**Tracked hydrodemolition robot**

**Who and why**
- Our crews strip damaged concrete from car parks, bridges and tunnels with high-pressure water. Hand lances are slow and dangerous.
- We need a remote-controlled tracked machine that guides a water lance over floors, walls and ceilings. We build our own field equipment, so crews must be able to maintain it on site.

**Work**
- Water at 1,500 bar from our separate pump unit, by DN20 hose with M36 x 2 cone ends; jet reaction 3,000 N.
- Cut at least 1.8 m wide from one position.
- Reach a wall 3.0 m to the side of the centreline, walls up to 4.5 m high, ceilings up to 4.0 m.
- Step the cut along by 350 mm with the tracks standing still.

**Access**
- Run on a strip of slab 1.35 m wide.
- Folded: at most 2.1 m high, and at most 1.8 m to either side of the centreline, hoses included.
- At most 3.5 t; hangs level from a site crane.
- At least 1.5 km/h on the flat; climbs a 20% ramp.

**Power and safety**
- 15 kW electric drive from a 400 V, 32 A site socket; no exhaust.
- Any stop also stops the water. EN 1829-1 and EN 60204-1 apply.
- Spray and stones are held back at the cut.

**Environment and upkeep**
- Water, concrete grit and knocks, indoors and out.
- Quick-wearing pieces of the arm and the spray guard are changed on site with hand tools, the arm staying on.

**Volume, cost and making**
- 40 a year for our branches.
- Build cost below €140,000 each; tooling below €25,000 in all.
- Our works machines, fabricates, paints and assembles. Regional suppliers offer castings, forgings, mouldings, formed sheet, rubber, hydraulics and electronics.

---

**What loads the machine**

The jet pushes back with 3,000 N at the end of a long arm. Weights below are estimates: about 3,040 kg in all, of which some 660 kg moves outward with the arm.

**1. An arm that swings across the front**

A turntable with a digger's boom needs another large joint, and its cylinders cannot swing the boom from one side over to the other. I put the shoulder axis fore and aft, 1,240 mm up, so one arm serves floor, both walls and ceiling. A worm slew drive gives it 270 degrees.

**2. A telescope, so that it folds**

A fixed boom long enough for the reach has its elbow 1,640 mm out. With the 228 mm elbow head that is 1,868 mm, past the 1.8 m limit. The telescope draws the elbow in to 890 mm. The forearm is 1,220 mm and the wrist-to-skirt distance 490 mm.

The inner boom is an S355 box, 300 x 100 mm, with 15 mm flanges and 6 mm webs. At the mouth, about 21 kNm on 537 cm³ gives 39 MPa. It runs on six shimmed acetal liners, which come out at the mouth.

**3. Tracks that spread, instead of ballast**

At 3 m side reach, 660 kg hangs about 2.0 m out. With the track middles 475 mm from the centreline, that uses 660 x 1.53 / (2,380 x 0.475), about 90% of the tipping balance. At 825 mm it uses about 40%. Ballast for the same margin would add nearly 3 t, so it loses to the mass limit.

Each track rides on two 100 x 100 x 8 mm beams in sleeves, with acetal bushes and shoes. With 21 kN on one beam, the shoes carry 21 x 485 / 290 = 35 kN. The controller stops the water, and any move that adds to tipping, at 80% of the limit.

**4. A sliding body for the step**

Stepping with the tracks would depend on their grip in wet rubble. The deck slides 400 mm on two rails instead, held down by keepers.

**5. A feed beam that tolerates grit**

Ground linear guides need machined seats and clean seals, and they strain the cost aim. I set two plain 50 mm square tubes on edge and run four grooved acetal wheels on them. A rack and pinion drives the carriage over 1,500 mm. The lance leans 30 degrees each way, but only 20 at the ends, to cut beyond them.

A crank shakes the lance: 16 mm throw x 412 / 132 gives 50 mm each way at the nozzle. The lance is hardened stainless 420, 25 mm outside and 10 mm inside. At the 21.6 mm relief behind the thread, 1.73 x 150 x 4.67 / 3.67 gives about 330 MPa, against a yield of 600; its fatigue life is still to be calculated.

**6. What each axis needs and has**

- Shoulder: weight 15.7 kNm plus jet 3 x 3.61 = 10.8, together 26.5 kNm. The drive gives 802 Nm x 0.85 x 0.45 x 90 = 27.6. On its 432 mm circle, 18 M16 bolts carry that torque as 26.5 / (18 x 0.216) = 6.8 kN of shear each.
- Elbow: weight 5.7 plus jet 3 x 1.97 = 5.9, so 11.6 kNm against 12.4.
- Beam rotator: about 3.4 kNm against 5.5.
- Tilt: jet 3 x 0.43 = 1.3 plus weight 0.9, so 2.2 kNm. At the 160 bar that valve and hoses leave, the cylinder pulls 23.6 kN x 88 mm = 2.07 at its weak end: missed. It must grow to 63/40, which gives 2.6.
- Telescope, upright: 6.5 kN of weight plus 3 of jet, before friction, against 29.8 kN. Level at full reach, the liners add 0.2 x (53 + 62) = 23 kN of friction; the share from the arm's twist is to be worked out.
- Body slide, on a 20% slope with the arm out: 4 kN of slope plus 0.2 x 81 kN of pad friction, so 20 kN against 23.6.
- Spread, arm drawn in: about 10 kN of sideways drag a track plus 0.2 x 50 kN of friction in its bushes and shoes, so 20 kN against 23.6.
- Feed, beam upright and lance leaning: 0.8 + 3 x sin 30° = 2.3 kN against 4.
- Lance lean: the jet passes through the axis, so the 1,600 Nm is for snags. An accumulator lets a caught lance give way.
- Crank: the jet passes 26 mm from the trunnions, which makes 78 Nm, 590 N in the link and 9.5 Nm at the motor, against 40.
- Tracks: 2 x 1,600 / 0.172 = 18.6 kN. The ramp with rolling drag needs about 9.

**7. Power, water and stopping**

A 15 kW motor turns a 30 cm³ pump: 44 l/min at 180 bar is 13 kW. Hydraulics suit the wet joints and hold high force in small motors.

Water runs in three DN13 hoses with swivels on the shoulder, elbow and lance. A hose can lash out from any end that lets go. Whip ropes hold the hose at the rear coupling, the one that reaches the elbow and the one at the lance. Four ends are still free: two at the shoulder, the one that leaves the elbow, and the site hose at the coupling. Where their ropes are anchored, and how these follow the turning joints, is to be worked out. Oil hoses that run through a slew drive end in swivels, and those beyond the elbow are coupled at a plate in its bore. Coil guards and a wrapped loop protect the bundle.

A two-channel safety relay drops the contactor and valves, and opens the water pump's stop circuit by cable.

**8. Holding stones at the cut**

A folded 6 mm steel shroud covers the lance's path. Rubber strips close its slot, and 10 mm rubber skirts surround its mouth.

**How the pieces are made**

- Frames, boom, forearm and beam: S355 plate, bar and tube, laser-cut or sawn, then welded. Forty a year doesn't repay casting patterns. The slew drives' six seats are faced and drilled after welding.
- Tank, cabinet and hood: folded S235.
- Side covers and tower cowl: vacuum-formed ASA, the only pieces with forming moulds.
- Slides: acetal sheet, cut flat.
- Pins, wheels and crank pieces: mostly turned or milled.
- Skirts, wipers and the tank's gasket: cut from rubber sheet.
- Bought: tracks, travel drives, slew drives, cylinders, pump, motor, valves, bearings and electrical units.

**Order of assembly**

1. Weld, machine and paint the frames.
2. Slide the track units into the centre frame, pin their cylinders and fit the shoes from the far side.
3. Build the deck upside down with guides and keepers, then slide it on from the rear.
4. Mount the power unit, tank, cabinet, tower and shoulder drive.
5. Build the boom on its back, close it and clamp it to the saddle.
6. Add elbow, forearm, tilt frame and beam, then carriage, lance and shroud.
7. Fit the hood and the rear hose arm, lay hoses and cables, test, and close the covers.

For service, the boom's mouth plates come off sideways and the liners draw out with the boom upright. The telescope then stands about half a metre out, with 660 kg held by oil alone above the fitter's hands, so a steel prop between boom and elbow must carry it first. Its strength is to be worked out, and so are its seats, which must leave the mouth plates and liners room to come out. The model further down has neither this prop nor the four missing whip ropes, and can't be released until it has both. The skirts come off once their clamp bars and joining plates are unscrewed.

**Check against the brief**

- Water: rated for 1,500 bar; the 3,000 N is missed at the tilt's weak end until its cylinder is 63/40; the rear coupling fits the DN20 hose's M36 x 2 cone. The on-board hoses may cost some 110 bar at full flow; to be tested.
- Cut width: met, 1,500 + 2 x 537 x tan 20° = 1,890 mm with the skirts down. The nozzle's distance then grows from 35 to about 70 mm. At 30 degrees the jet would land only 6 mm from the side skirt, and if it strays it cuts the skirt and lets stones out, so the controller holds the lean to 20 degrees at the ends and lets it grow to 30 over the next 115 mm of feed, which keeps the jet about 120 mm from the skirt.
- Side reach: met in geometry, 3.35 m; stability to be tested with the tracks spread.
- Wall: met close by, about 4.8 m with the lance square. At 3.0 m out it ends at 1.24 + √(2.86² - 2.51²) + 0.75 = 3.36 m; the buyer has yet to say whether 4.5 m is needed there, which would take a longer arm. Ceiling: met, 4.59 m. Far out to the side under a ceiling, the tipping guard stops the jet before full reach.
- Step: met, 400 mm.
- Slab strip: met, 1,200 mm with the tracks in.
- Folded: met, about 1.85 m high and 1.59 m to the side, both over hoses.
- Mass: met. The specified mass is 2.74 t and the pieces add up to about 3.04 t by estimate, both below 3.5. Two tower eyes and two deck rings lie around the estimated centre of gravity; hanging level is to be tested.
- Travel: met, about 2.2 km/h, which takes 34 rpm x 37 x 11 cm³ = 14 l/min a track, of 44 in all; ramp met by calculation.
- Supply: met at full load only with a full 400 V: 29 A at the motor plus 600 / (230 x 0.9) = 2.9 A on one phase for the 24 V supply. At 10% under-voltage, 31.9 / 0.9 = 35 A: missed until the pump's stroke is limited. The starting current is to be tested.
- Stop: met in the circuit; both standards still to be assessed.
- Hose restraint: missed until the four free ends have whip ropes.
- Spray and stones: to be tested.
- Grit, water and knocks: wipers and sealed bearings are fitted; life to be tested.
- Upkeep: met for skirts, slot strips and nozzle, which unscrew; carriage wheels to be tried; missed for boom liners until the telescope has its prop. Spread bushes need the track unit drawn off with lifting gear.
- Volume: the processes suit 40 a year; our works' hours must be reckoned.
- Cost and tooling: not costed; quotes are needed before release. Welded plate, plain tube rails and few moulds serve them.

Weak spots: shoulder and elbow have under 10% in hand on estimates, so neither is shown: the arm must be weighed and both drives' torque measured, and larger motors fitted if they fall short. The weight lies forward, so the front beams' shoes may see half as much again as 35 kN, or 21 MPa, and their bushes 30 MPa; the creep of both must be checked first. With a track fully spread, the boom can't go as far below level.

design.py (build123d, millimetres) builds the pieces and their assembly, and ends with product, the parts list, where each made piece names the folder of its shop programs. Part 1 of 8:

FILE: design.py
"""Tracked hydrodemolition robot with a folding telescopic arm, electric version."""

import functools
import itertools
import math

from build123d import *


# x is the robot's left, y its rear. Each link's pieces are drawn about that link's own origin.
X, Y, Z = (1, 0, 0), (0, 1, 0), (0, 0, 1)
NX, NY, NZ = (-1, 0, 0), (0, -1, 0), (0, 0, -1)
SIDES = (1, -1)
CUT = Mode.SUBTRACT

# Metric screws: clearance hole, pitch, hexagon head, socket head and button head. Those without a lock nut are set with thread locker.
CLEAR = {3: 3.4, 4: 4.5, 5: 5.5, 6: 6.6, 8: 9, 10: 11, 12: 13.5, 16: 17.5}
PITCH = {3: 0.5, 4: 0.7, 5: 0.8, 6: 1, 8: 1.25, 10: 1.5, 12: 1.75, 16: 2}
HEXAGON = {5: (8, 3.5), 6: (10, 4), 8: (13, 5.3), 10: (16, 6.4), 12: (18, 7.5), 16: (24, 10)}
SOCKET = {3: (5.5, 2.5), 4: (7, 3), 5: (8.5, 4), 6: (10, 5), 8: (13, 6), 10: (16, 8), 12: (18, 10), 16: (24, 14)}
BUTTON = {6: (10.5, 3.3, 4), 8: (14, 4.4, 5), 10: (17.5, 5.5, 6)}
FINE, GREASE_THREAD = 1.5, 6  # the pitch of hydraulic fittings (ISO 8434-1), plugs and glands; grease nipples to DIN 71412
DOWEL, CHEEK_DOWEL, DOWEL_PRESS = (16, 40), (6, 20), 0.02  # diameter and length; a dowel is pressed into one piece and slips into the other


def ring(radius, count, start=0):
    return [(radius * math.cos(a), radius * math.sin(a)) for a in (math.radians(start + 360 * k / count) for k in range(count))]


def grid(us, vs):
    return [(u, v) for u in us for v in vs]


def row(count, pitch, middle=0):
    return [middle + (k - (count - 1) / 2) * pitch for k in range(count)]


def both(size):
    return (-size, size)


def sin(angle):
    return math.sin(math.radians(angle))


def cos(angle):
    return math.cos(math.radians(angle))


# Every cylinder eye sits between two lugs on the same pin, and each tilt ear on a longer one
PIN_D, PIN_PLAY, PIN_PRESS, PIN_HEAD, PIN_THREAD = 20, 0.2, 0.05, 30, 16
EYE_W, FORK_GAP, LUG_T, LUG_REACH, LUG_R = 25, 26, 12, 40, 25
FORK_W = FORK_GAP + 2 * LUG_T
FORK = (FORK_GAP / 2, -FORK_W / 2)  # where the two lugs begin
HANGER_GAP = EYE_W + 2  # the tilt ears are rolled plate, welded and painted, and need more room than a cylinder's eye
HANGER_W = HANGER_GAP + 2 * LUG_T
HANGERS = (HANGER_GAP / 2, -HANGER_W / 2)
PIN_FLOAT, PIN_HEAD_H, PIN_END, WELD_PLAY, NIPPLE = 0.5, 6, 23, 0.2, 22
PIN_STOP = (24, 8)  # a bar beside the head of each tilt pin, so that the pin turns only in its bush

# The water hose lies in clamps to DIN 3015-1, group 3, and crosses shoulder and elbow in swivels; so do the oil hoses
WATER_D, WATER_CLAMP, WATER_CLAMP_SCREWS, WATER_CLAMP_GRIP = 22, (30, 50, 36), grid([0], both(16.5)), 27
WATER_UP, WATER_STEM, WATER_OUTLET, WATER_SWIVEL_SCREWS = WATER_CLAMP[2] / 2, 86, 45, grid(both(12), [32])  # the hose's height over its seat; a swivel's two mouths
PORT_D, PORT_THREAD, PORT_SWIVEL, FITTING_SHANK, FITTING_SWIVEL, COUPLER = 14, 10, 45, 34, 58, (22, 25)

# Rubber track 250 x 72 x 58; origin in the middle of the track, at axle height
TRACK_W, TRACK_PITCH, TRACK_LINKS, SPROCKET_TEETH = 250, 72, 58, 15
WHEEL_Y = (TRACK_LINKS - SPROCKET_TEETH) * TRACK_PITCH / 4
CORD_R = SPROCKET_TEETH * TRACK_PITCH / (2 * math.pi)
BELT_IN, BELT_OUT, AXLE_Z = 150, 194, 212
GAUGE, SPREAD, SPREAD_SET = 475, 350, 60
TRACK_IN, TRACK_T, TRACK_TOP, TRACK_BOTTOM = 80, 10, 73, -108
TRACK_OUT, TRACK_BACK = TRACK_IN + TRACK_T, TRACK_IN + 2 * TRACK_T  # the inner plate, twice as thick, carries the drive
TRACK_FRONT, TRACK_REAR = -830, 535
TRACK_HEAD_R, TRACK_RISE = 125, (200, 280)  # there the inner plate rises to the height of the drive's seat
TRACK_RIB_END, TRACK_RIB_W, TRACK_RIB_T = 805, 45, 15  # two ribs stiffen it from there to the drive
TRACK_RIBS = both(TRACK_HEAD_R - 5 - TRACK_RIB_T / 2)
ROLLER_R = 68
ROLLERS = [(y, ROLLER_R - BELT_IN) for y in row(5, 265, -40)]
SPROCKET_T, HUB_D, HUB_MOTOR_D = 25, 160, 150
HUB_BOLTS, SPROCKET_BOLTS = ring(92, 8, 22.5), ring(96, 8, 22.5)
YOKE_Y, YOKE_T, YOKE_OUT, BULKHEAD_Y, TENSIONER_Z = -600, 15, 78, -250, 30
YOKE_H, IDLER_GUIDE, IDLER_GUIDE_Y = 68, (15, 20), (-825, -655)  # each arm of the idler's yoke slides between two flat bars
GREASE_AT = (-565, TENSIONER_Z)  # a window in the side plates for the tensioner's grease valve

# Centre frame, about its middle at axle height
FRAME_X, FRAME_Y, FRAME_T, SIDE_T, FRAME_BOTTOM, FRAME_TOP, END_TOP = 320, 620, 12, 20, -85, 220, 170
FRAME_IN = FRAME_X - SIDE_T
SPREAD_BEAM, SLEEVE, SPREAD_WALL, SPREAD_LENGTH, SLIDE_PLAY = 100, 120, 8, 640, 0.5
SLEEVE_Y, SPREAD_RAM_Y = (-440, 280), -60  # of the left track; the right one's lie opposite
SLEEVE_TAIL, SLEEVE_DRAIN, SLEEVE_PLUG = 40, (12, 6), (5, 18)  # the far end stands out past the shoes, with a drain under it and a plug in it
COLLAR_W, COLLAR_TOP, COLLAR_T, COLLAR_BOLTS, WIPER_H, WIPER_T, WIPER_PLATE_T = 192, 100, 20, grid(both(80), both(40)), 132, 3, 4
BUSH, BUSH_BORE, SHOE = 124, 102, 101  # acetal slides, with room for the tolerances of hollow sections to EN 10219
SHOE_T, CAP_T, SHOE_SPIGOT, SHOE_PLATE_T = 20, 15, 45, 6
SPREAD_BORE, SPREAD_RAM = 50, GAUGE - TRACK_BACK + FRAME_IN - 2 * LUG_REACH
RAIL_X, RAIL_T, PAD_T, PAD_SCREWS = 248, 20, 10, grid([275], row(3, 540))
SLIDE, SLIDE_BORE, SLIDE_RAM, SLIDE_RAM_Z, TIE = 400, 50, 575, 155, (50, 70)
SLIDE_PIN_Y = -FRAME_Y + FRAME_T + TIE[0] + LUG_REACH
FRAME_HOSE_HOLES, HOSE_HOLE, WIDE_HOLE, SMALL_HOLE = grid(both(130), [90]), 76, 54, 44

# Deck; origin on its top, over the middle of the tracks
DECK_Z, DECK_T, DECK_X, DECK_FRONT, DECK_REAR = 482, 20, 546, -832, 1006
GUIDE_W, GUIDE_T, GUIDE_Y, SHIM_T, KEEPER_T, KEEPER_W = 40, 40, (-600, 240), 0.5, 15, 104
GUIDE_LINER_T, GUIDE_LINER_H, GUIDE_SHIM_T, GUIDE_BOLTS = 15, 38, 3, grid(row(4, 180), [0])  # between each guide and its rail
GUIDE_X = RAIL_X - SLIDE_PLAY - GUIDE_LINER_T - GUIDE_SHIM_T - GUIDE_W / 2
KEEPER_BOLTS = grid([0], row(5, 180, sum(GUIDE_Y) / 2))
KEEPER_PAD_AT, KEEPER_PAD_W, KEEPER_PAD_SCREWS = (61.5, sum(GUIDE_Y) / 2), 42, grid([0], row(3, 380))
LIFTING_RINGS = grid(both(500), [-160])  # with the tower's two eyes they lie round the centre of gravity
APRON_X, APRON_H, APRON_T = 330, 200, 15
INLET_AT, SWITCH_AT, INLET_SCREWS = (-170, -110), (-70, -110), grid(both(30), both(30))  # IEC 60309 inlet, 32 A, five pins, and the main switch
INLET_DEPTH, SWITCH_DEPTH, PUMP_STOP_AT = 35, 75, (170, -110)  # the socket for the water pump's stop cable
WATER_X, WATER_HOLE_Z, WATER_SLOT, WATER_RISE_Y = 70, -55, (-210, 110, 36), -315  # the water hose runs under the deck and up into the tower
DECK_CLAMPS = grid([WATER_X], row(3, 440, 360))
BOX_AT, BOX, BOX_WALL, BOX_SCREWS = (-120, -110), (220, 120, 100), 5, grid(both(100), both(50))  # encloses the terminals of both
DECK_HOLES = [(148, 0), (-148, 0), (-300, 870)]  # for hoses and the mains cable
ARM_AT, ARM_D, ARM_WALL, ARM_BEND = (430, 1040), 40, 3, 120
ARM_SOCKET, SOCKET_D, SOCKET_WALL = (-90, 40), 48.3, 4
ARM_PATH = [(0, -90), (0, 130), (370, 625), (530, 625)]
ARM_BOLT_Z, ARM_HEAD_T, COUPLING_AT, COUPLING_BOLTS, WHIP_HOLE = -60, 8, (62, -45), grid([0], both(40)), (10, -85)
CABLE_HOOK_D, CABLE_HOOK_R, CABLE_HOOK_LEG, CABLE_HOOK_TIP, CABLE_HOOK_UP = 10, 45, 30, 8, 400

# Power unit: IEC 160L B35 motor, bell housing, pump on an SAE B pad
MOUNT_H, MOTOR_H, MOTOR_Y, BELL_LENGTH, FOOT_T = 50, 160, 370, 173, 20
MOTOR_SHAFT, PUMP_SHAFT, K6 = (42, 110), (22.22, 45), 0.01  # diameter and length; a k6 shaft is this much over size
MOTOR_FEET = grid(both(127), (108, 362))  # behind the flange
BELL_BOLTS, PUMP_BOLTS = ring(150, 4, 45), ring(73, 2)
TANK_X, TANK_Y, TANK_FLOOR, TANK_H, TANK_T, TANK_LID = (255, 485), (215, 785), 16, 428, 4, 8
TANK_RIM, TANK_RIM_W, TANK_SEAL, BAFFLE_Y, BAFFLE_H = 10, 28, 2, 540, 270
LID_Z = TANK_H + TANK_RIM + TANK_SEAL
LID_BOLTS = grid((TANK_X[0] + 14, TANK_X[1] - 14), row(5, 130, sum(TANK_Y) / 2)) + grid([sum(TANK_X) / 2], (TANK_Y[0] + 14, TANK_Y[1] - 14))
PLUG_AT, GLASS_AT, PLUG_THREAD, BOSS_D, BOSS_T = (300, 740), (600, 350), 22, 40, 12  # the drain in the floor, and the sight glass in the outer wall
TANK_FEET = grid((310, 430), (TANK_Y[0] - 30, TANK_Y[1] + 30))
FILTER_AT, SUCTION_AT, BREATHER_AT, LEVEL_AT, LID_SCREWS = (350, 690), (350, 305), (395, 470), (330, 580), ring(58, 2, 45)
CASE_DRAINS = grid([305], row(3, 40, 440))  # of the pump and of both travel motors
VALVE_PITCH, SOCKET_PITCH, VALVE_Y, BODY_SECTIONS, ARM_SECTIONS = 30, 24, -82, 5, 8


def valve_feet(sections):
    return grid(both(sections * VALVE_PITCH / 2 + 16), both(32))


# Control cabinet; origin in the middle of its back, z toward the door
CABINET_X, CABINET_Y, CABINET_W, CABINET_H, CABINET_D, CABINET_T = -255, 505, 550, 410, 200, 4
CABINET_FOOT_X, CABINET_FOOT_W, CABINET_FOOT_H, CABINET_DRAIN = 225, 40, 20, (0, 100)  # on two bars it stands clear of the water on the deck
CABINET_BOLTS = grid(both(CABINET_FOOT_X), (110, 165))
POWER_GLAND, SIGNAL_GLANDS, DOOR_SCREWS = (120, 120), grid(row(5, 48, -40), [120]), grid(both(CABINET_W / 2 + 20), row(3, 170))
DOOR_FLANGE, CABINET_RIM, DOOR_T, DOOR_LAP = 34, CABINET_D + 10, 2, 20
GASKET_T, DOOR_GAP, RIVET_NUT = 6, 4, 9  # the heads of six rivet nuts let the door squeeze its foam by a third
DOOR_IN = CABINET_RIM + DOOR_GAP
EARTH_AT, DOOR_EARTH_AT, DECK_EARTH_AT = (-245, -10), (-60, -10), (-225, 640)
DEVICES = {  # middle, then width, height and depth
    "breaker": ((-210, 80), (72, 100, 75)), "contactor": ((-130, 110), (60, 110, 100)), "starter": ((-30, 105), (90, 140, 130)),
    "supply": ((140, 115), (225, 124, 41)), "controller": ((172, -95), (180, 150, 45)), "receiver": ((-222, -110), (90, 110, 40)),
    "earth": ((-110, -5), (108, 44, 30)), "safety": ((-147, -110), (54, 100, 115)), "phase": ((58, -110), (36, 90, 65))}
BOARD_AT, BOARD_W, BOARD_H, BOARD_T, STANDOFF = (-40, -105), 150, 100, 1.6, 10
BOARD_HOLES = grid(row(3, 69), both(44))
BOARD_PLUGS = dict(zip(("channels", "feedback", "contactor", "valves", "receiver", "controller", "fan", "supply"), [(x, y) for y in (42, -42) for x in row(4, 34)]))

# Hood, about the deck's origin: its profile from the rear foot to the front one
HOOD_X, HOOD_T, HOOP_T, HOOP_W = 240, 3, 6, 75
HOOD_HEEL, HOOD_TAIL, HOOD_PEAK, HOOD_KNEE = (958, 0), (1222, 480), (860, 772), (-155, 652)
TAIL_R, PEAK_R, KNEE_R, HOOD_FOOT, HOOD_SEAM, ROOF_SEAM = 50, 100, 290, 45, 440, 64
HOOD_BOLTS = grid(both(190), (HOOD_KNEE[0] - 28, HOOD_HEEL[0] + 30))
FRONT_PANEL_SCREWS, HANDLE_Z, HANDLE_X = grid(both(222), row(3, 110, 245)), 382, 90
HANDLE_D, HANDLE_H, HANDLE_R = 12, 55, 30
COOLER_UP, COOLER_BOLTS, LOUVRES = 300, grid(both(195), both(95)), row(9, 24)
COOLER_NIPPLES, LOUVRE_T, LOUVRE_SLOTS = grid(both(160), [60]), 2, row(13, 24, 252)
LOUVRE_SCREWS = grid(row(3, 130), (72, 422)) + grid(both(195), [120])
DISPLAY_UP, DISPLAY_SCREWS, STOP_AT, AERIAL_BACK = 175, grid(both(155), both(80)), (0, 340), 115
ROOF_SCREWS, HOOP_SCREWS = grid(both(150), (240, 705)), [(-138, 60), (810, 740)]  # they close the fixing holes for accessories
COVER_X, COVER_T, COVER_R, COVER_GAP = 540, 5, 85, 1
COVER_FACETS = [  # a point on each face of the left side cover, and the way that it looks
    ((COVER_X, 0, 0), (1, 0, 0)), ((COVER_X, 0, 165), (1, 0, 0.07)), ((528, 200, 335), (1, -0.012, 0.17)), ((COVER_X, 200, 0), (1, -0.45, 0.02)),
    ((532, 200, 345), (1, -0.47, 0.2)), ((HOOD_X, -125, 0), (0.07, -1, 0)), ((HOOD_X, -95, 500), (0.1, -1, 0.5)),
    ((HOOD_X, -10, 590), (0.2, -0.65, 1)), ((HOOD_X, 860, 718), (0.17, -0.118, 1)), ((HOOD_X, 1170, 470), (0.5, 0.8, 1)),
    ((HOOD_X, 925, 0), (0.08, 1, -0.55)), ((COVER_X, 815, 0), (1, 0.65, 0.12)), ((528, 785, 320), (1, 0.6, 0.24)), ((415, 700, 675), (1, 0.1, 0.8))]
COVER_ROOF = COVER_FACETS[8]
LATCH_AT, LATCH_POST_T, LATCH_THREAD = (462, 103), 15, 13
LATCH_SLEEVE, LATCH_SLEEVE_D, LATCH_SLEEVE_BORE = 19, 40, 14
VENTS, VENT_L, VENT_W, VENT_LEAN = [(868 + 4 * k, 80 + 30 * k) for k in range(8)], 70, 10, 20  # in each side cover's rear face
HOOK_Y, HOOK_W, HOOK_T, HOOK_LAP, HOOK_LIFT = (250, 680), 40, 2, 60, 10  # each side cover hangs on two hooks

# Tower; origin on the deck, at the back of its wall
TOWER_Y, TOWER_X, TOWER_R, TOWER_KINK, TOWER_DEPTH, TOWER_BACK = -670, 410, 360, 500, 142, 385
TOWER_T, BAND_T, PANEL_T, SKIRT_T, SKIRT_TOP, SKIRT_X = 20, 6, 3, 2, 450, 305
SHOULDER_Z = 1240
TOWER_AXIS = SHOULDER_Z - DECK_Z
TOWER_BOLTS = grid(both(340), [-85]) + grid(both(340), [70]) + grid(both(240), (190, 310))
PANEL_SCREWS, TAB_T, PANEL_SEAM, ARCH_SCREWS = grid(both(385), (170, 400)), 10, 435, (45, 290)  # the arch is screwed on behind the saddle
GUSSET_X, GUSSET_T, SKIRT_SCREWS, COWL_SCREWS = 156, 15, (90, 380), (500, 720)
SKIRT_LAP, LAP_SCREWS = 45, grid([-32], (235, 415))
HAND_HOLE_AT, HAND_HOLE, BAND_COVER, BAND_COVER_SCREWS = (-94, 88), (44, 50), (88, 70), grid(both(33), [0])  # over the base's two front bolts
COWL_Z, COWL_BACK, COWL_EDGE, COWL_CREASE, COWL_LEAN, COWL_BLEND = 435, 397, 45, 830, 10, 100
COWL_FRONT, COWL_REAR = (422, 362, TOWER_AXIS), (338, 308, 770)  # half width at the rim, radius and height of the arch's centre
ARM_VALVE_Z, WALL_HOLES = 210, [(300, 300), (-300, 300)]

# Worm slew drives: bore, race and wheel radii, height between the plates, the worm's radius, height and half length, motor length, ratio
SHOULDER = dict(bore=190, race=240, wheel=290, height=139, worm=32, level=62, half=165, motor=160, motor_d=92, ratio=90, brake=40,
                inner=ring(216, 18, 10), outer=[p for p in ring(266, 30, 6) if 40 < abs(p[1]) < 250])
ELBOW = dict(bore=125, race=170, wheel=218, height=112, worm=27, level=52, half=150, motor=170, motor_d=88, ratio=85, brake=0,
             inner=ring(147.5, 12, 15), outer=ring(195, 18, 10))
WRIST = dict(bore=66, race=110, wheel=156, height=92, worm=23, level=44, half=110, motor=140, motor_d=80, ratio=61, brake=0,
             inner=ring(87.5, 10, 18), outer=ring(135, 8, 22.5))
ELBOW_WORM_TURN, WRIST_WORM_TURN = -15, -90
WALL_BORE, ELBOW_BORE, WRIST_BORE, HEAD_WINDOW = 280, 2 * ELBOW["bore"] - 16, 2 * WRIST["bore"] - 12, (-95, 115)  # the hoses' way through each joint
HEAD_T, ELBOW_T, FACING = 20, 30, 2  # the plates that the slew drives are bolted to, and how deep their seats are faced

# Boom; origin on the shoulder's axis at the boom's back, x along it, z forward
GUARD_T, SEAT_T, SADDLE_X, SADDLE_Y, SADDLE_HOLE = 3, 40, 510, 270, 180
CLAMP_X, CLAMP_Y, CLAMP_L, CLAMP_W, CLAMP_T, SEAT_W = 368, 225, 275, 72, 32, 90
CLAMP_BOLTS, CLAMP_LIP, CLAMP_HEEL = grid(row(3, 90), [0]), 192, 16
BOOM_X, BOOM_Y, BOOM_FLANGE, BOOM_T, BOOM_D, WALL_T, BOOM_END_T = (-670, 595), 190, 205, 10, 140, 30, 25
WALL_Y = BOOM_Y - WALL_T / 2
BOOM_BOLTS, BOOM_END_BOLTS = grid(row(6, 231, -36), both(WALL_Y)), grid(both(WALL_Y), row(2, 60, BOOM_D / 2))
BOOM_DOWELS = grid((160, 480, 515), both(WALL_Y))  # they tie the walls together through the face, where the liners press at full reach
INNER_H, INNER_D, INNER_WALL, INNER_FLANGE, INNER_TAIL, INNER_WINDOW = 300, 100, 6, 15, -660, (478, 130, 90)
ELBOW_X, TELESCOPE, BOOM_RAM, BOOM_BORE, BOOM_ROD = 890, 750, 950, 63, 40
BOOM_PIN_X, BOOM_HOSE_HOLE = BOOM_X[0] + LUG_REACH, (-636, 105)
TAIL_NOTCHES, NOTCH_W, NOTCH_DEPTH, NOTCH_R = (0, BOOM_HOSE_HOLE[1]), 48, 52, 12  # in the inner boom's back, for the pin's nut and the hoses
LINER_L, LINER_W, LINER_T, LINER_SHIM, LINER_Y = 495, 100, 8, 1.5, 100  # wear strips, shimmed to each inner boom
LINER_SCREWS, LINER_INSERT, LINER_SINK, WALL_SINK, LINER_STOP = grid(row(2, 45, 205), [0]), (11, 6), 1, 2, (10, 5)
MOUTH_T, MOUTH_PLAY, MOUTH_SCREWS = 5, 2, grid([WALL_Y], both(18))  # the plates that hold liners and wiper
PIN_BOSS_D, PIN_SINK_D, SUNK_HEAD_H, PIN_BOSS_Z = 70, 42, 5, INNER_D / 2 - INNER_WALL  # the rod's pin is sunk in both webs and passes under the wiper
WATER_Y, BOOM_CLAMP_X, SWIVEL_BRACKET, SWIVEL_BACK, SWIVEL_LEG = -58, 430, (44, 10), 208, 145  # the water's way behind the boom
NECK, COLLAR_Y, ELBOW_Z, ELBOW_R = 250, 163, 39, 215  # from a joint's axis to the collar where its tube ends
SPIGOT_D, SPIGOT_WALL, SPIGOT_L = 76.1, 4, 60
GUARD_WIRE, GUARD_PITCH, GUARD_TURNS, GUARD_GRIP = 7, 24, 19, 0.08
GUARD_R = (SPIGOT_D + GUARD_WIRE) / 2
GUARD_WOUND = 73.5  # the free bore of a guard's first turns, which are drawn sprung open on the spigot
REAR_GUARD_AT, REAR_GUARD_LEAN = (675, 0, -62), 45

# Forearm; origin on the elbow's axis at its back, x toward the wrist, z forward
FOREARM, FOREARM_DROP = 1220, 36
FOREARM_H, FOREARM_D, FOREARM_WALL, FOREARM_COLLAR = 300, 120, 6, 25  # a stiff collar spreads the ribs' load over the tube's walls
DOUBLER = (100, 76, 6)  # on both narrow faces of the tube, at each collar
HEAD_R, RIM_T, RIM_LOW, RIB_Y, RIB_T = 228, 6, 62, 71, 8
WRIST_NECK, WRIST_Z, WRIST_R = 215, 53, 150
FRONT_GUARD_AT, FRONT_GUARD_LEAN, FRONT_SPIGOT_UP = (40, 0, 60), 36, 25
JUNCTION_R, JUNCTION_T, JUNCTION_GAP, JUNCTION_SCREWS = 112, 8, 72, grid(both(40), both(90))  # in the elbow's bore; every oil hose and cable is coupled there
JUNCTION_SPACER_D = 16
JUNCTION_LINES = {  # each drive's two hoses and its sensor's cable
    "oscillation": ((58, 0), (58, -32), (10, 46)), "carriage": ((90, -32), (90, 0), (-38, 46)), "attack angle": ((90, 32), (58, 32), (-14, 46)),
    "wrist": ((77, 58), (77, -58), (10, -46)), "tilt": ((45, 60), (45, -60), (-14, -46))}
HOME_COUPLER = (-38, -46)
JUNCTION_FITTINGS, JUNCTION_COUPLERS = [p for lines in JUNCTION_LINES.values() for p in lines[:2]], [lines[2] for lines in JUNCTION_LINES.values()] + [HOME_COUPLER]

# Tilt frame; origin on the wrist's axis at the face of its ring
CROSS_TUBE, CROSS_WALL, EAR_X, BUSH_D, HUB_HOLE_Z, EAR_TOP = 60, 8, 464, 23, 54, 38
TILT_PIVOT, TILT_FOOT, TILT_HEAD = (-115, 197), (-50, -298), (-200, 130)  # the cylinder's lever is 88 to 108
TILT_RANGE, TILT_STROKE, TILT_BORE = 15, 60, 50

# Feed beam; origin in the middle of its lower rail
BEAM_AT = (-255, -73)  # from the tilt frame
BEAM_X, BEAM_END_T, RAIL, RAIL_WALL, RAIL_GAP = 985, 10, 50, 5, 255
RAIL_TIP = RAIL / math.sqrt(2)
STATIONS, STATION_W, STATION_T = (-915, -EAR_X, 0, EAR_X, 915), 80, 12
MODULE, PINION_TEETH, RACK_X, RACK_W, RACK_Z, RACK_TOP = 3, 18, 960, 25, 163, 200
RACK_SCREWS, RACK_STOP = grid(both(25), [183]), (0, RACK_TOP + BUTTON[8][0] / 2)  # the rack is pushed up against a screw's head on each pad
FOOT_Z, BEAM_FOOT_T, BRACKET, BRACKET_X, FOOT_BOLTS = -102, 10, 40, 965, (-65, -255)
FOOT_Y, BRACKET_MITRE = (FOOT_BOLTS[1] - 22, FOOT_BOLTS[0] + 30), 30
BRACKET_NOSE = BRACKET * math.tan(math.radians(BRACKET_MITRE))
BUFFER_AT, BUFFER = (-62, 32), 40
HARD_STOP_AT, HARD_STOP_D, OVERRUN, STRIKER = (-54, -12), 20, 8, (45, 10)  # the buffer gives 8, and the leaning jet stays inside the shroud
HOME_AT, HOME_SIZE, HOME_SCREWS = (-858, 187), (40, 18, 8), grid(both(14), [0])  # the sensor that zeroes the feed

# Carriage, about the same origin
CARRIAGE_SET, TRAVEL = -193, 750
PLATE_X, PLATE_Y, PLATE_T = BEAM_X - BUFFER - TRAVEL, -48, 12
PLATE_FRONT = PLATE_Y - PLATE_T
WHEEL_R, WHEEL_W, VEE_R, WHEEL_PRELOAD = 54, 52, 32, 0.04
RING_PRESS, WHEEL_PRESS = 0.02, 0.1  # outer rings in aluminium (N7 to P7), and in acetal; each also stops on a shoulder
WHEELS = grid(both(135), (RAIL_GAP + RAIL_TIP + VEE_R, WHEEL_PRELOAD - RAIL_TIP - VEE_R))
WHEEL_BEARING, CRANK_BEARING, TRUNNION_BEARING, LINK_BEARING = (20, 47, 20.6), (25, 52, 20.6), (20, 47, 14), (12, 28, 8)
WHEEL_SHOULDER, WHEEL_BORE = 8, 41  # between each wheel's two bearings
WHEEL_STACK = WHEEL_SHOULDER / 2 + WHEEL_BEARING[2]
PINION_AT, GEARBOX_SCREWS, FEED_RATIO = (-130, RACK_Z - MODULE * PINION_TEETH / 2), grid(both(32), both(32)), 7.5
FEED_CENTRES, FEED_BRAKE = 63, 24
PINION_W, PINION_HUB, PINION_BORE, PINION_Y, FEED_MOTOR_SIZE = 24, 18, 20, -14, (62, 90)
PINION_KEY, AXLE_HEAD, AXLE_HEAD_H, AXLE_END, AXLE_WASHER = (6, 12.8), 24, 10, 33, (17, 40, 6)
ATTACK_Z, ATTACK_RANGE, ACTUATOR_L, ACTUATOR_R = 120, 30, 132, 68
VANE = (104, 50, 36, 96)  # bore, hub, and where the vanes begin and end
PORTS_Z, PORTS_APART, ACCUMULATOR_THREAD = 65, 30, (18, 12)  # the actuator's two ports look up, and its accumulator hangs under them
ACTUATOR_SCREWS, FLANGE_SCREWS = grid(both(58), both(58)), grid(both(22), both(34))
POST_X, POST, POST_WALL, POST_Z = -28, 40, 3, (310, 1095)
HOSE_AT, HOSE_D, HOSE_RING_Z, SHELF_Z, SHELF_T = (-12, -118), 62, 825, 342, 15
HOSE_CLAMP_X, HOSE_CLAMP_D, HOSE_CLAMP_T, HOSE_CAP_EAR = 85, 76, 20, 15
BULKHEADS = [(HOSE_AT[0] + u, HOSE_AT[1] + v) for u, v in ((-60, -25), (-22, -48), (32, -50), (60, -25))]  # in pairs: feed, oscillator
SHELF_HOLE_AT = (0, PLATE_FRONT - PORTS_Z)  # the attack actuator's hoses run straight down through it
POST_CLAMP_Z, POST_CLAMP_LEAN, CLAMP_PAD = 1060, 20, (34, 56, 10)  # the water hose's clamp behind the post

# Lance unit; origin on the attack axis at the face of its back plate
SWING_T, SWING_X, CHEEK_X, CHEEK_T = 12, 152, 40, 20
CHEEK_SCREWS, CHEEK_DOWELS, COVER_SCREWS, SWING_HOLE_X, SWING_TOP = (-115, -65, 75), (-90, 50), (-70, 70), 107, 100
DOWEL_SLOT = 2  # the crank cheek's upper dowel stands in a slot, this much longer than wide, that points at the lower one
WHIP_EAR, WHIP_Z, WHIP_TURN = 40, 145, 120  # the ear for the water hose's whip check
LANCE_Y, LANCE_D, LANCE_BORE, LANCE_Z, LANCE_THREAD = -86, 25, 10, (-480, 140), 24
LANCE_PITCH, LANCE_END, NUT_FLATS, NUT_DEPTH, HOLDER_SLOT, TRUNNION_SINK = 1.5, 28, 32, 24, LANCE_D + 0.2, 4
CONE_D, CONE_GAP, NOZZLE_BORE = 13, 1, 3.6  # 60 degree cone seats; 318 l/min at 1500 bar push with 2900 N
CRANK_BORE, CRANK_KEY, OSCILLATOR_PILOT = 16, (5, 10.3), 40  # keyways to DIN 6885: width, and reach from the axis
TRUNNION, CRANK_AT, THROW, SHORT_THROW = (-60, -90), (-188, 42), 16, 8
LINK_PIN = (TRUNNION[0], CRANK_AT[1])
LINK_X, LINK_T, LINK_SEAT = -48, 15, 10
HOLDER_X, HOLDER_Y, HOLDER_Z, HOLDER_CAP_T = 28, (-41.5, LANCE_Y - 10.5), (-125, 65), 10
HOLDER_SCREWS = grid(both(20), (-105, -30, 45))
OSCILLATOR_BOLTS, DISC_SCREWS, DISC_X, DISC_T, CRANK_D = ring(40, 2, 135), ring(22, 2), -25, 10, 66
NOSE_R, LANCE_COVER_T = 68, 2

# Shroud; origin in the middle of its mouth
SHROUD_AT = (-290, -405)  # from the beam
SHROUD_X, SHROUD_H, SHROUD_TOP, SHROUD_LEAN, SHROUD_T, SHROUD_R, SHROUD_HEM = 1060, 257, 208, 14, 6, 10, 14
SLOT_Y, GROOVE, GROOVE_DEPTH, END_HOOP_X, END_HOOP_T, END_T = 95, (140, 106, 72), 16, 945, 6, 10
STRIP_T, STRIP_BOLT_Y, STRIP_CREST, BAR_T, BAR_W, BAR_X = 6, 122, (0.25, 309), 4, 32, 935
BAR_BOLTS, BAR_HOLE = row(10, 200), 7  # ISO 273 coarse, for so long a row
STRIP_BOLTS = grid(BAR_BOLTS, [-STRIP_BOLT_Y])
HOOP_FOOT, HOOP_BOLTS, HOOP_TOP_BOLT = -1, [(998, 205), (1018, 42), (972, 42)], (1020, 130)
END_COVER_BOLTS, END_BAR_BOLTS, BAR_Z = [(0, 232), (-205, 152), (205, 152), (-222, 82), (222, 82)], row(4, 122), 38
MAT_T, MAT_Z, MAT_X, MAT_FRONT, MAT_REAR, MAT_R, FLAP_Z, MAT_HOLE = 10, -12, 1435, -624, 277, 200, 60, 8
SPLICE_BOLTS, SPLICE_T, SPLICE_WASHER = [(968, -325), (968, -450), (968, -580), (1118, -580), (818, -580)], 3, (8.4, 24, 2)


# ---- Sketch and feature helpers ----

def rounded(points):
    """A face through corners (u, v) or (u, v, radius)."""
    corners = [Vector(*p[:2]) for p in points]
    arcs = []
    for k, corner in enumerate(corners):
        radius = points[k][2] if len(points[k]) > 2 else 0
        back, ahead = (corners[k - 1] - corner).normalized(), (corners[(k + 1) % len(corners)] - corner).normalized()
        half = math.radians(back.get_angle(ahead)) / 2
        reach = radius / math.tan(half)
        crown = corner + (back + ahead).normalized() * (radius / math.sin(half) - radius) if radius else None
        arcs.append((corner + back * reach, crown, corner + ahead * reach))
    edges = []
    for k, (start, crown, end) in enumerate(arcs):
        if (start - arcs[k - 1][2]).length > 1e-6:
            edges.append(Edge.make_line(arcs[k - 1][2], start))
        if crown is not None:
            edges.append(Edge.make_three_point_arc(start, crown, end))
    face = Face(Wire(edges))
    return face if face.normal_at().Z > 0 else -face


def outline(points, mode=Mode.ADD):
    add(rounded(points), mode=mode)


def mirrored(points):
    """Half an outline, closed by its mirror image about u = 0."""
    return points + [(-p[0], *p[1:]) for p in reversed(points) if p[0]]


def span(u0, u1, v0, v1, radius=0, mode=Mode.ADD):
    outline([(u0, v0, radius), (u1, v0, radius), (u1, v1, radius), (u0, v1, radius)], mode)


def discs(points, d, mode=Mode.ADD):
    with Locations(*points):
        Circle(d / 2, mode=mode)


def holes(points, d):
    discs(points, d, CUT)


def inset(points, by):
    """The line through these points, moved to its left."""
    corners = [Vector(*p[:2]) for p in points]
    lefts = [Vector(0, 0, 1).cross(b - a).normalized() for a, b in zip(corners, corners[1:])]
    moved = [c + (a + b) * (by / (1 + a.dot(b))) for c, a, b in zip(corners, [lefts[0], *lefts], [*lefts, lefts[-1]])]
    return [(p.X, p.Y) for p in moved]


def folded(points, thickness, radius):
    """The section of a folded sheet that lies to the left of these points; a third number is that bend's inner radius."""
    near, far = [p[:2] for p in points], inset(points, thickness)
    for k in range(1, len(points) - 1):
        a, b, c = (Vector(*p[:2]) for p in points[k - 1:k + 2])
        inner, left = points[k][2] if len(points[k]) > 2 else radius, (b - a).cross(c - b).Z > 0
        near[k], far[k] = (*near[k], inner + thickness * left), (*far[k], inner + thickness * (not left))
    outline(near + far[::-1])


def tube_section(w, h, wall):
    """A cold-formed hollow section."""
    RectangleRounded(w, h, 2 * wall)
    RectangleRounded(w - 2 * wall, h - 2 * wall, wall, mode=CUT)


def at(x, y, z, way=Z):
    """A place whose own z points that way."""
    return Plane((x, y, z), x_dir=Y if abs(way[0]) > 0.999 else Vector(X) - Vector(way).normalized() * Vector(way).normalized().X, z_dir=way).location


def on(frame, points, z=0, flip=False):
    """Places at points of a frame's own plane, looking along its z or against it."""
    frame = frame.location if isinstance(frame, Plane) else frame
    return [frame * Pos(u, v, z) * Rot(180 * flip, 0, 0) for u, v in points]


def block(x0, x1, y0, y1, z0, z1, mode=Mode.ADD):
    with Locations(((x0 + x1) / 2, (y0 + y1) / 2, (z0 + z1) / 2)):
        Box(abs(x1 - x0), abs(y1 - y0), abs(z1 - z0), mode=mode)


def bosses(places, d, length, mode=Mode.ADD):
    """Cylinders that rise from each place, or sink from it if the length is negative."""
    with Locations(*[place * Pos(0, 0, length / 2) for place in places]):
        Cylinder(d / 2, abs(length), mode=mode)


def barrel(d, z0, z1, mode=Mode.ADD):
    bosses([Pos(0, 0, z0)], d, z1 - z0, mode)


def drill(places, d, depth):
    bosses(places, d, -depth, CUT)


def drill_points(places, d, depth):
    with Locations(*[place * Pos(0, 0, -depth) * Rot(180, 0, 0) for place in places]):
        Cone(d / 2, 0, 0.3 * d, align=(Align.CENTER, Align.CENTER, Align.MIN), mode=CUT)


def tap(places, d, depth):
    """Blind threads, drilled three pitches deeper."""
    core, deep = d - PITCH[d], depth + 3 * PITCH[d]
    drill(places, d, depth)
    drill(places, core, deep)
    drill_points(places, core, deep)


def blind(places, d, depth):
    drill(places, d, depth)
    drill_points(places, d, depth)


def countersink(places, d, sunk=0):
    """For ISO 10642 heads that lie this far under the face."""
    with Locations(*places):
        CounterSinkHole(CLEAR[d] / 2, 1.12 * d + sunk, counter_sink_angle=90)


def hexagon_bar(flats, length=300):
    """Trims a turned piece to the bar that it is cut from."""
    hexagons([Pos(0, 0, -length / 2)], flats, length, Mode.INTERSECT)


def turned(points, mode=Mode.ADD):
    """Revolves a half section (radius, z) about z."""
    revolve(Plane.XZ * rounded(points), Axis.Z, mode=mode)


def hexagons(places, flats, length, mode=Mode.ADD):
    section = rounded(ring(flats / math.sqrt(3), 6))
    add([place * Solid.extrude(section, (0, 0, length)) for place in places], mode=mode)


def nipples(places, d=14):
    """Screwed-in hose fittings with a 24 degree cone."""
    hexagons(places, d + 5, 10)
    bosses(places, d, NIPPLE)


def slope(low, high):
    """The plane of a sloping panel between two points (y, z): its own y runs from the first to the second."""
    run = Vector(0, high[0] - low[0], high[1] - low[1]).normalized()
    return Plane((0, *low), x_dir=NX, z_dir=Vector(NX).cross(run))


def tangent(point, centre, radius):
    """Where a line from a point on the right, tangent above a circle on the v axis, meets that axis."""
    du, dv = point[0], centre - point[1]
    lean = math.atan2(du, dv) - math.asin(radius / math.hypot(du, dv))
    return point[1] + du / math.tan(lean)


# ---- Standard parts ----

@functools.cache
def make_bolt(d, length):
    with BuildPart() as bolt:
        hexagons([Pos()], *HEXAGON[d])
        barrel(d, -length, 0)
    return bolt.part


@functools.cache
def make_cap_screw(d, length):
    head, key = SOCKET[d]
    with BuildPart() as screw:
        barrel(head, 0, d)
        barrel(d, -length, 0)
        hexagons([Pos(0, 0, d / 2)], key, d, CUT)
    return screw.part


@functools.cache
def make_button_screw(d, length):
    head, height, key = BUTTON[d]
    with BuildPart() as screw:
        turned([(0, -length), (d / 2, -length), (d / 2, 0), (head / 2, 0), (head / 2, height / 4), (0.7 * key, height), (0, height)])
        hexagons([Pos(0, 0, height / 3)], key, height, CUT)
    return screw.part


@functools.cache
def make_countersunk_screw(d, length):
    with BuildPart() as screw:
        turned([(0, -length), (d / 2, -length), (d / 2, -0.62 * d), (1.12 * d, 0), (0, 0)])
        hexagons([Pos(0, 0, -d / 2)], BUTTON[d][2], d, CUT)
    return screw.part


@functools.cache
def make_nut(d, height):
    with BuildPart() as nut:
        hexagons([Pos()], HEXAGON[d][0], height)
        barrel(d, 0, height, CUT)
    return nut.part


@functools.cache
def make_ring(bore, outer, width):
    """A washer or a wrapped bush."""
    with BuildPart() as part:
        barrel(outer, 0, width)
        barrel(bore, 0, width, CUT)
    return part.part


@functools.cache
def make_dowel(d, length):
    with BuildPart() as part:
        barrel(d, 0, length)
        chamfer(part.edges().filter_by(GeomType.CIRCLE), d / 10)
    return part.part


def grease_head(place):
    hexagons([place], 7, 3)
    bosses([place], 5, 10.5)
    bosses([place * Pos(0, 0, 6.5)], 6.5, 2)


@functools.cache
def make_grease_nipple():
    with BuildPart() as part:
        barrel(GREASE_THREAD, -5.5, 0)
        grease_head(Pos())
    return part.part


@functools.cache
def make_grommet(hole, wall):
    """Its flange lies on z = 0 and its lip snaps behind the wall."""
    r = hole / 2
    with BuildPart() as part:
        turned([(r - 4, 3), (r + 5, 3), (r + 5, 0), (r, 0), (r, -wall), (r + 2, -wall), (r, -wall - 3), (r - 4, -wall - 3)])
    return part.part


@functools.cache
def make_circlip(groove, width, thickness):
    """Sprung into its groove, with the gap and the plier lugs at -y; a negative width reaches into a bore."""
    r, gap = groove / 2, groove / 12
    with BuildPart() as part:
        with BuildSketch():
            Circle(max(r, r + width))
            holes([(0, 0)], 2 * min(r, r + width))
            lugs = grid(both(gap + abs(width) * 0.8), [-r - 0.85 * width])
            discs(lugs, 1.3 * abs(width))
            holes(lugs, 0.6 * abs(width))
            span(-gap, gap, -groove, 0, mode=CUT)
        extrude(amount=thickness)
    return part.part


@functools.cache
def make_inner_ring(bore, outer, width):
    land, rib = (3 * bore + outer) / 8, (bore + 3 * outer) / 8
    with BuildPart() as part:
        turned([(bore / 2, 0), (land, 0), (land, width / 4), (rib, width / 4), (rib, 0.75 * width), (land, 0.75 * width), (land, width), (bore / 2, width)])
    return part.part


@functools.cache
def make_outer_ring(bore, outer, width):
    land, rib, play = (bore + 2 * outer) / 6, (bore + 3 * outer) / 8, 0.03
    with BuildPart() as part:
        barrel(outer, 0, width)
        barrel(2 * land, 0, width, CUT)
        barrel(2 * (rib + play), width / 4 - play, 0.75 * width + play, CUT)
    return part.part


@functools.cache
def make_water_clamp():
    """Both halves; the hose runs along x."""
    length, width, height = WATER_CLAMP
    with BuildPart() as part:
        block(*both(length / 2), *both(width / 2), 0, height)
        drill([at(length / 2, 0, WATER_UP, X)], WATER_D, length)
        drill(on(Pos(), WATER_CLAMP_SCREWS, height), CLEAR[6], height)
        drill(on(Pos(), WATER_CLAMP_SCREWS, height), 10.5, height - WATER_CLAMP_GRIP)
    return part.part


def clamp_screws(clamps, z=WATER_CLAMP_GRIP):
    return [p for clamp in clamps for p in on(clamp, WATER_CLAMP_SCREWS, z)]


@functools.cache
def make_water_swivel():
    """An elbow on a foot, with M24 x 1.5 cone ends; the stem along z turns in it."""
    with BuildPart() as part:
        block(-22, 22, -20, 44, 0, 2 * WATER_UP)
        barrel(30, 0, WATER_STEM - 20)
        barrel(24, 0, WATER_STEM)
        bosses([at(0, 0, WATER_UP, X)], 24, WATER_OUTLET)
        barrel(13, WATER_UP - 8, WATER_STEM, CUT)
        bosses([at(0, 0, WATER_UP, X)], 12, WATER_OUTLET, CUT)
        drill(on(Pos(), WATER_SWIVEL_SCREWS, 2 * WATER_UP), CLEAR[8], 2 * WATER_UP)
    return part.part


@functools.cache
def make_port_swivel():
    """Screwed on a port's nipple, it lets the hose turn under pressure."""
    with BuildPart() as part:
        hexagons([Pos()], 22, 14)
        barrel(21, 14, PORT_SWIVEL - 10)
        barrel(PORT_D, 14, PORT_SWIVEL)
        barrel(PORT_D, 0, PORT_THREAD, CUT)
        barrel(8, 0, PORT_SWIVEL, CUT)
    return part.part


def ram_eye(x, way, width):
    bosses([at(x, 0, -width / 2)], 2 * PIN_D, width)
    block(x, x + way * 36, -15, 15, -EYE_W / 2, EYE_W / 2)
    bosses([at(x, 0, -width / 2)], PIN_D, width, CUT)
    grease_head(at(x, 0.5 - PIN_D, 0, NY))


@functools.cache
def make_ram_barrel(bore, rod, stroke, closed, turn=0):
    """A welded hydraulic cylinder along x, pins along z, with a lock valve, both ports and the length sensor's plug at its base."""
    side = Rot(turn, 0, 0)
    with BuildPart() as part:
        bosses([at(34, 0, 0, X)], bore + 10, stroke + 86)
        ram_eye(0, 1, EYE_W)
        with Locations(side * Pos(90, bore / 2 + 10, 0)):
            Box(90, 30, 32)
        *ports, sensor = ram_ports(side, bore, 0)
        nipples(ports)
        bosses([sensor], 12, NIPPLE)
        bosses([side * at(105, bore / 2 + 9, 0, X)], 10, stroke - 20)
        bosses([at(46, 0, 0, X)], bore, stroke + 32, CUT)
        bosses([at(46, 0, 0, X)], rod + 0.1, closed, CUT)
    return part.part


def ram_ports(frame, bore, out=NIPPLE):
    """Two for hoses, and the sensor."""
    return [frame * at(x, bore / 2 + 25 + out, 0, Y) for x in (90, 120, 60)]


@functools.cache
def make_ram_rod(bore, rod, stroke, closed, eye=EYE_W):
    with BuildPart() as part:
        bosses([at(46, 0, 0, X)], bore - 0.1, 32)
        bosses([at(46, 0, 0, X)], rod, closed - 70)
        ram_eye(closed, -1, eye)
    return part.part


def worm_axis(drive):
    """A slew drive's worm lies along its x; this place looks toward the motor."""
    return at(0, drive["wheel"] + drive["worm"] + 0.3, drive["level"], NX)


def dowels(bolts):
    """Two places on a bolt circle."""
    return ring(math.hypot(*bolts[0]), 2)


def seat_d(drive, race):
    return 2 * drive["wheel"] + (28 if race == "inner" else 12)


def slew_seat(place, drive, race):
    """Faced flat to 0.1 after welding and left bare; two dowels locate the race"""
    drill([place], seat_d(drive, race), FACING)
    drill(on(place, dowels(drive[race])), DOWEL[0] - DOWEL_PRESS, ELBOW_T)


def slew_housing(drive, turn):
    """The fixed inner race with its ball row, the gear case, and the worm's box with a screwed flange at each end."""
    race, wheel, height, worm = drive["race"], drive["wheel"], drive["height"], Rot(0, 0, turn) * worm_axis(drive)
    side, half, ends = 2 * drive["worm"] + 34, drive["half"], [worm * flip * Pos(0, 0, drive["half"]) for flip in (Pos(), Rot(180, 0, 0))]
    with BuildPart() as part:
        barrel(2 * wheel + 24, -FACING, height - 14)
        with BuildSketch(Plane(worm)):
            span(-side / 2 - 0.3 * wheel, side / 2, -side / 2, side / 2, 12)
        extrude(amount=half - 12, both=True)
        with BuildSketch(*map(Plane, ends)):
            RectangleRounded(side + 6, side + 6, 8)
        extrude(amount=-12)
        bosses([p for end in ends for p in on(end, grid(both(side / 2 - 6), both(side / 2 - 6)))], 10, 6)
        barrel(2 * wheel + 6, 10, height, CUT)
        bosses([worm * Pos(0, 0, 35 - half)], 2 * drive["worm"] + 4, 2 * half - 70, CUT)
        bosses([worm * Pos(0, 0, -half)], 35.1, 2 * half, CUT)
        turned([(drive["bore"], 0), (race, 0), (race, height / 2 - 12), (race + 12, height / 2), (race, height / 2 + 12), (race, height - 8), (drive["bore"], height - 8)])
        barrel(2 * drive["bore"], -FACING, height, CUT)
        drill(on(Pos(), drive["inner"], -FACING, True), 16, 32)
        drill(on(Pos(), dowels(drive["inner"]), -FACING, True), DOWEL[0], 24)
    return part.part


def slew_ring(drive):
    """The outer race, which is also the worm wheel."""
    race, middle, top = drive["race"] + 0.1, drive["height"] / 2, drive["height"] + FACING
    with BuildPart() as part:
        turned([(race, 12), (drive["wheel"], 12), (drive["wheel"], top), (race, top), (race, middle + 12), (race + 12, middle), (race, middle - 12)])
        drill(on(Pos(), drive["outer"], top), 16, 30)
        drill(on(Pos(), dowels(drive["outer"]), top), DOWEL[0], 24)
    return part.part


def slew_worm(drive):
    half, tip = drive["half"], drive["worm"]
    threads = [p for z in row(7, 20) for p in ((tip - 8, z - 7), (tip, z - 3), (tip, z + 3), (tip - 8, z + 7))]
    with BuildPart() as part:
        turned([(0, -half), (17.5, -half), (17.5, 35.1 - half), (tip - 2, 35.1 - half), *threads, (tip - 2, half - 35.1), (17.5, half - 35.1), (17.5, half), (0, half)])
    return part.part

@functools.cache
def make_orbital_motor(d, length):
    """Along z from its flange, with the counterbalance valve and both ports at its far end."""
    with BuildPart() as part:
        barrel(d, 0, length)
        chamfer(part.edges().filter_by(GeomType.CIRCLE), d / 30)
        for z in (0.15 * length, 0.55 * length):
            turned([(d / 2 - 1.5, z), (d, z), (d, z + 3), (d / 2 - 1.5, z + 3)], CUT)
        nipples(motor_ports(Pos(), d, length, 0), 12)
        barrel(0.28 * d + 0.1, 0, 0.6 * length, CUT)
        barrel(0.62 * d + 0.2, 0.6 * length - 0.1, 0.8 * length + 0.1, CUT)
    return part.part


def motor_ports(frame, d, length, out=NIPPLE):
    return [frame * at(d / 2 - 2 + out, 0, length - z, X) for z in (14, 36)]


@functools.cache
def make_orbital_rotor(d, length, shaft=0):
    """The output shaft with its gerotor star."""
    with BuildPart() as part:
        barrel(0.62 * d, 0.6 * length, 0.8 * length)
        drill(on(Pos(), ring(0.33 * d, 6), 0.8 * length), 0.18 * d, 0.2 * length)
        barrel(0.28 * d, -shaft, 0.7 * length)
    return part.part


def make_slew_brake():
    with BuildPart() as part:
        barrel(108, 0, SHOULDER["brake"])
        chamfer(part.edges(), 3)
        barrel(27, 0, SHOULDER["brake"], CUT)
    return part.part


@functools.cache
def make_encoder():
    """A 58 mm multi-turn absolute encoder with an M12 plug."""
    with BuildPart() as part:
        turned([(0, 1), (20, 1), (20, 0), (33, 0), (33, 6), (29, 6), (29, 40), (26, 43), (6, 43), (6, 58), (0, 58)])
    return part.part


@functools.cache
def make_hose_guard():
    """A wire coil that keeps the hoses from kinking; its first turns grip the spigot."""
    turn = Edge.make_helix(GUARD_PITCH, GUARD_PITCH * GUARD_TURNS, GUARD_R - GUARD_GRIP / 2)
    with BuildPart() as part:
        with BuildSketch(Plane(turn @ 0, z_dir=turn % 0)):
            Circle(GUARD_WIRE / 2)
        sweep(path=turn, is_frenet=True)
    return part.part


# ---- Pins and lugs ----

def headed_pin(end, head=PIN_HEAD_H):
    """From hexagon bar; its head bears at z = 0, and end is the half section below the head."""
    with BuildPart() as part:
        turned([(0, head), (PIN_HEAD / 2 - 0.5, head), (PIN_HEAD / 2 + 3, head - 2), (PIN_HEAD / 2 + 3, 0), *end])
        hexagon_bar(PIN_HEAD)
    return part.part


def threaded_end(r, z, length):
    """A shoulder at z, a relief and the thread."""
    t = PIN_THREAD / 2
    return [(r, z + 0.5), (r - 0.5, z), (t - 1.5, z), (t - 1.5, z - 4), (t, z - 4), (t, z - length + 1.5), (t - 1.5, z - length), (0, z - length)]


PIN_R = (PIN_D - PIN_PLAY) / 2


@functools.cache
def make_pin():
    """The nut stops on the shoulder, so the lugs are not drawn together."""
    return headed_pin([(PIN_R, 0), *threaded_end(PIN_R, -FORK_W - PIN_FLOAT, PIN_END)])


@functools.cache
def make_tilt_pin():
    """The same pin, for the beam's hangers."""
    return headed_pin([(PIN_R, 0), *threaded_end(PIN_R, -HANGER_W - PIN_FLOAT, PIN_END)])


def make_boom_pin():
    """Pressed into the inner boom's front boss, with a groove for a circlip DIN 471."""
    z, seat = -2 * PIN_BOSS_Z - PIN_FLOAT, (PIN_D + PIN_PRESS) / 2
    return headed_pin([(seat, 0), (seat, -LUG_T), (PIN_R, -LUG_T - 1), (PIN_R, z), (9.5, z), (9.5, z - 1.3), (PIN_R, z - 1.3), (PIN_R, z - 3.5), (PIN_R - 1, z - 4.5), (0, z - 4.5)], SUNK_HEAD_H)


@functools.cache
def make_pin_stop():
    """About its pin, beside a flat of the head."""
    (length, side), near = PIN_STOP, PIN_HEAD / 2 + 0.3
    with BuildPart() as part:
        block(*both(length / 2), near, near + side, 0, side)
    return part.part


@functools.cache
def make_lug():
    """Stands on x = 0."""
    with BuildPart() as part:
        with BuildSketch():
            outline([(0, -35), (LUG_REACH + LUG_R, -LUG_R + 3, 18), (LUG_REACH + LUG_R, LUG_R - 3, 18), (0, 35)])
            holes([(LUG_REACH, 0)], PIN_D)
        extrude(amount=LUG_T)
    return part.part


# ---- Track units ----

def track_station(link):
    """The place of a link on the belt's inner face, from the top of the sprocket rearward; its own y points outward."""
    s, arc, way = link * TRACK_PITCH, math.pi * CORD_R, 0
    if s >= arc + 2 * WHEEL_Y:
        s, way = s - arc - 2 * WHEEL_Y, 180
    return Rot(0, 0, way) * Pos(WHEEL_Y, 0) * Rot(0, 0, -math.degrees(min(s, arc) / CORD_R)) * Pos(max(s - arc, 0), BELT_IN)


@functools.cache
def make_rubber_track():
    links, tread = range(TRACK_LINKS), AXLE_Z - BELT_IN
    with BuildPart() as part:
        with BuildSketch(Plane.YZ):
            SlotCenterToCenter(2 * WHEEL_Y, 2 * BELT_OUT)
            SlotCenterToCenter(2 * WHEEL_Y, 2 * BELT_IN, mode=CUT)
        extrude(amount=TRACK_W / 2, both=True)
        for side in SIDES:
            with BuildSketch(Plane.YZ.offset(side * 18)):  # staggered tread bars; they are straight
                with Locations(*[track_station(k + (side > 0) / 2) for k in links]):
                    outline(mirrored([(24, tread - 24), (16, tread)]))
            extrude(amount=side * (TRACK_W / 2 - 24))
            with BuildSketch(Plane.YZ.offset(side * 17)):  # guide horns of the steel cores
                with Locations(*[track_station(k + 0.5) for k in links]):
                    outline(mirrored([(15, 5), (7, -24)]))
            extrude(amount=side * 22)
        with BuildSketch(Plane.YZ):
            with Locations(*[track_station(k) for k in links]):
                span(-18, 18, -5, tread)
        extrude(amount=15, both=True, mode=CUT)
    return part.part


@functools.cache
def make_sprocket():
    with BuildPart() as part:
        with BuildSketch():
            Circle(BELT_IN)
            with PolarLocations(0, SPROCKET_TEETH, 90):
                outline([(BELT_IN - 5, -15), (BELT_IN + 28, -7, 4), (BELT_IN + 28, 7, 4), (BELT_IN - 5, 15)])
            holes([(0, 0)], HUB_D + 0.5)
            holes(SPROCKET_BOLTS, CLEAR[12])
        extrude(amount=SPROCKET_T / 2, both=True)
    return part.part


def travel_ports(frame, out=NIPPLE):
    """Two for the work hoses, the case drain, and the pulse sensor."""
    return on(frame, [(0, -25), (0, 25), (-40, 0), (40, 0)], -TRACK_IN - 105 - out, True)


@functools.cache
def make_travel_motor():
    """The fixed part of a travel drive: piston motor, brake, flange and spindle; z points outward."""
    with BuildPart() as part:
        r, seat = HUB_MOTOR_D / 2, -TRACK_IN
        turned([(0, seat - 105), (r - 12, seat - 105), (r, seat - 90), (r, seat), (105, seat), (105, seat + 20), (50, seat + 20), (50, 0), (58, 0), (58, 20), (50, 20), (50, 40), (0, 40)])
        *ports, sensor = travel_ports(Pos(), 0)
        nipples(ports)
        bosses([sensor], 12, NIPPLE)
        drill(on(Pos(), HUB_BOLTS, seat + 20), 12, 20)
    return part.part


@functools.cache
def make_travel_hub():
    """The drum that holds the planetary stages and carries the sprocket."""
    r, seat = HUB_D / 2, -SPROCKET_T / 2
    with BuildPart() as part:
        turned([(50.05, -58), (r, -58), (r, seat - 20), (110, seat - 20), (110, seat), (r, seat), (r, 100), (r - 5, 105), (0, 105), (0, 41),
                (50.05, 41), (50.05, 20.05), (58.05, 20.05), (58.05, -0.05), (50.05, -0.05)])
        drill(on(Pos(), SPROCKET_BOLTS, seat), 12, 20)
        hexagons(on(Pos(), ring(50, 2, 90), 100), 10, 5, CUT)  # oil plugs
    return part.part
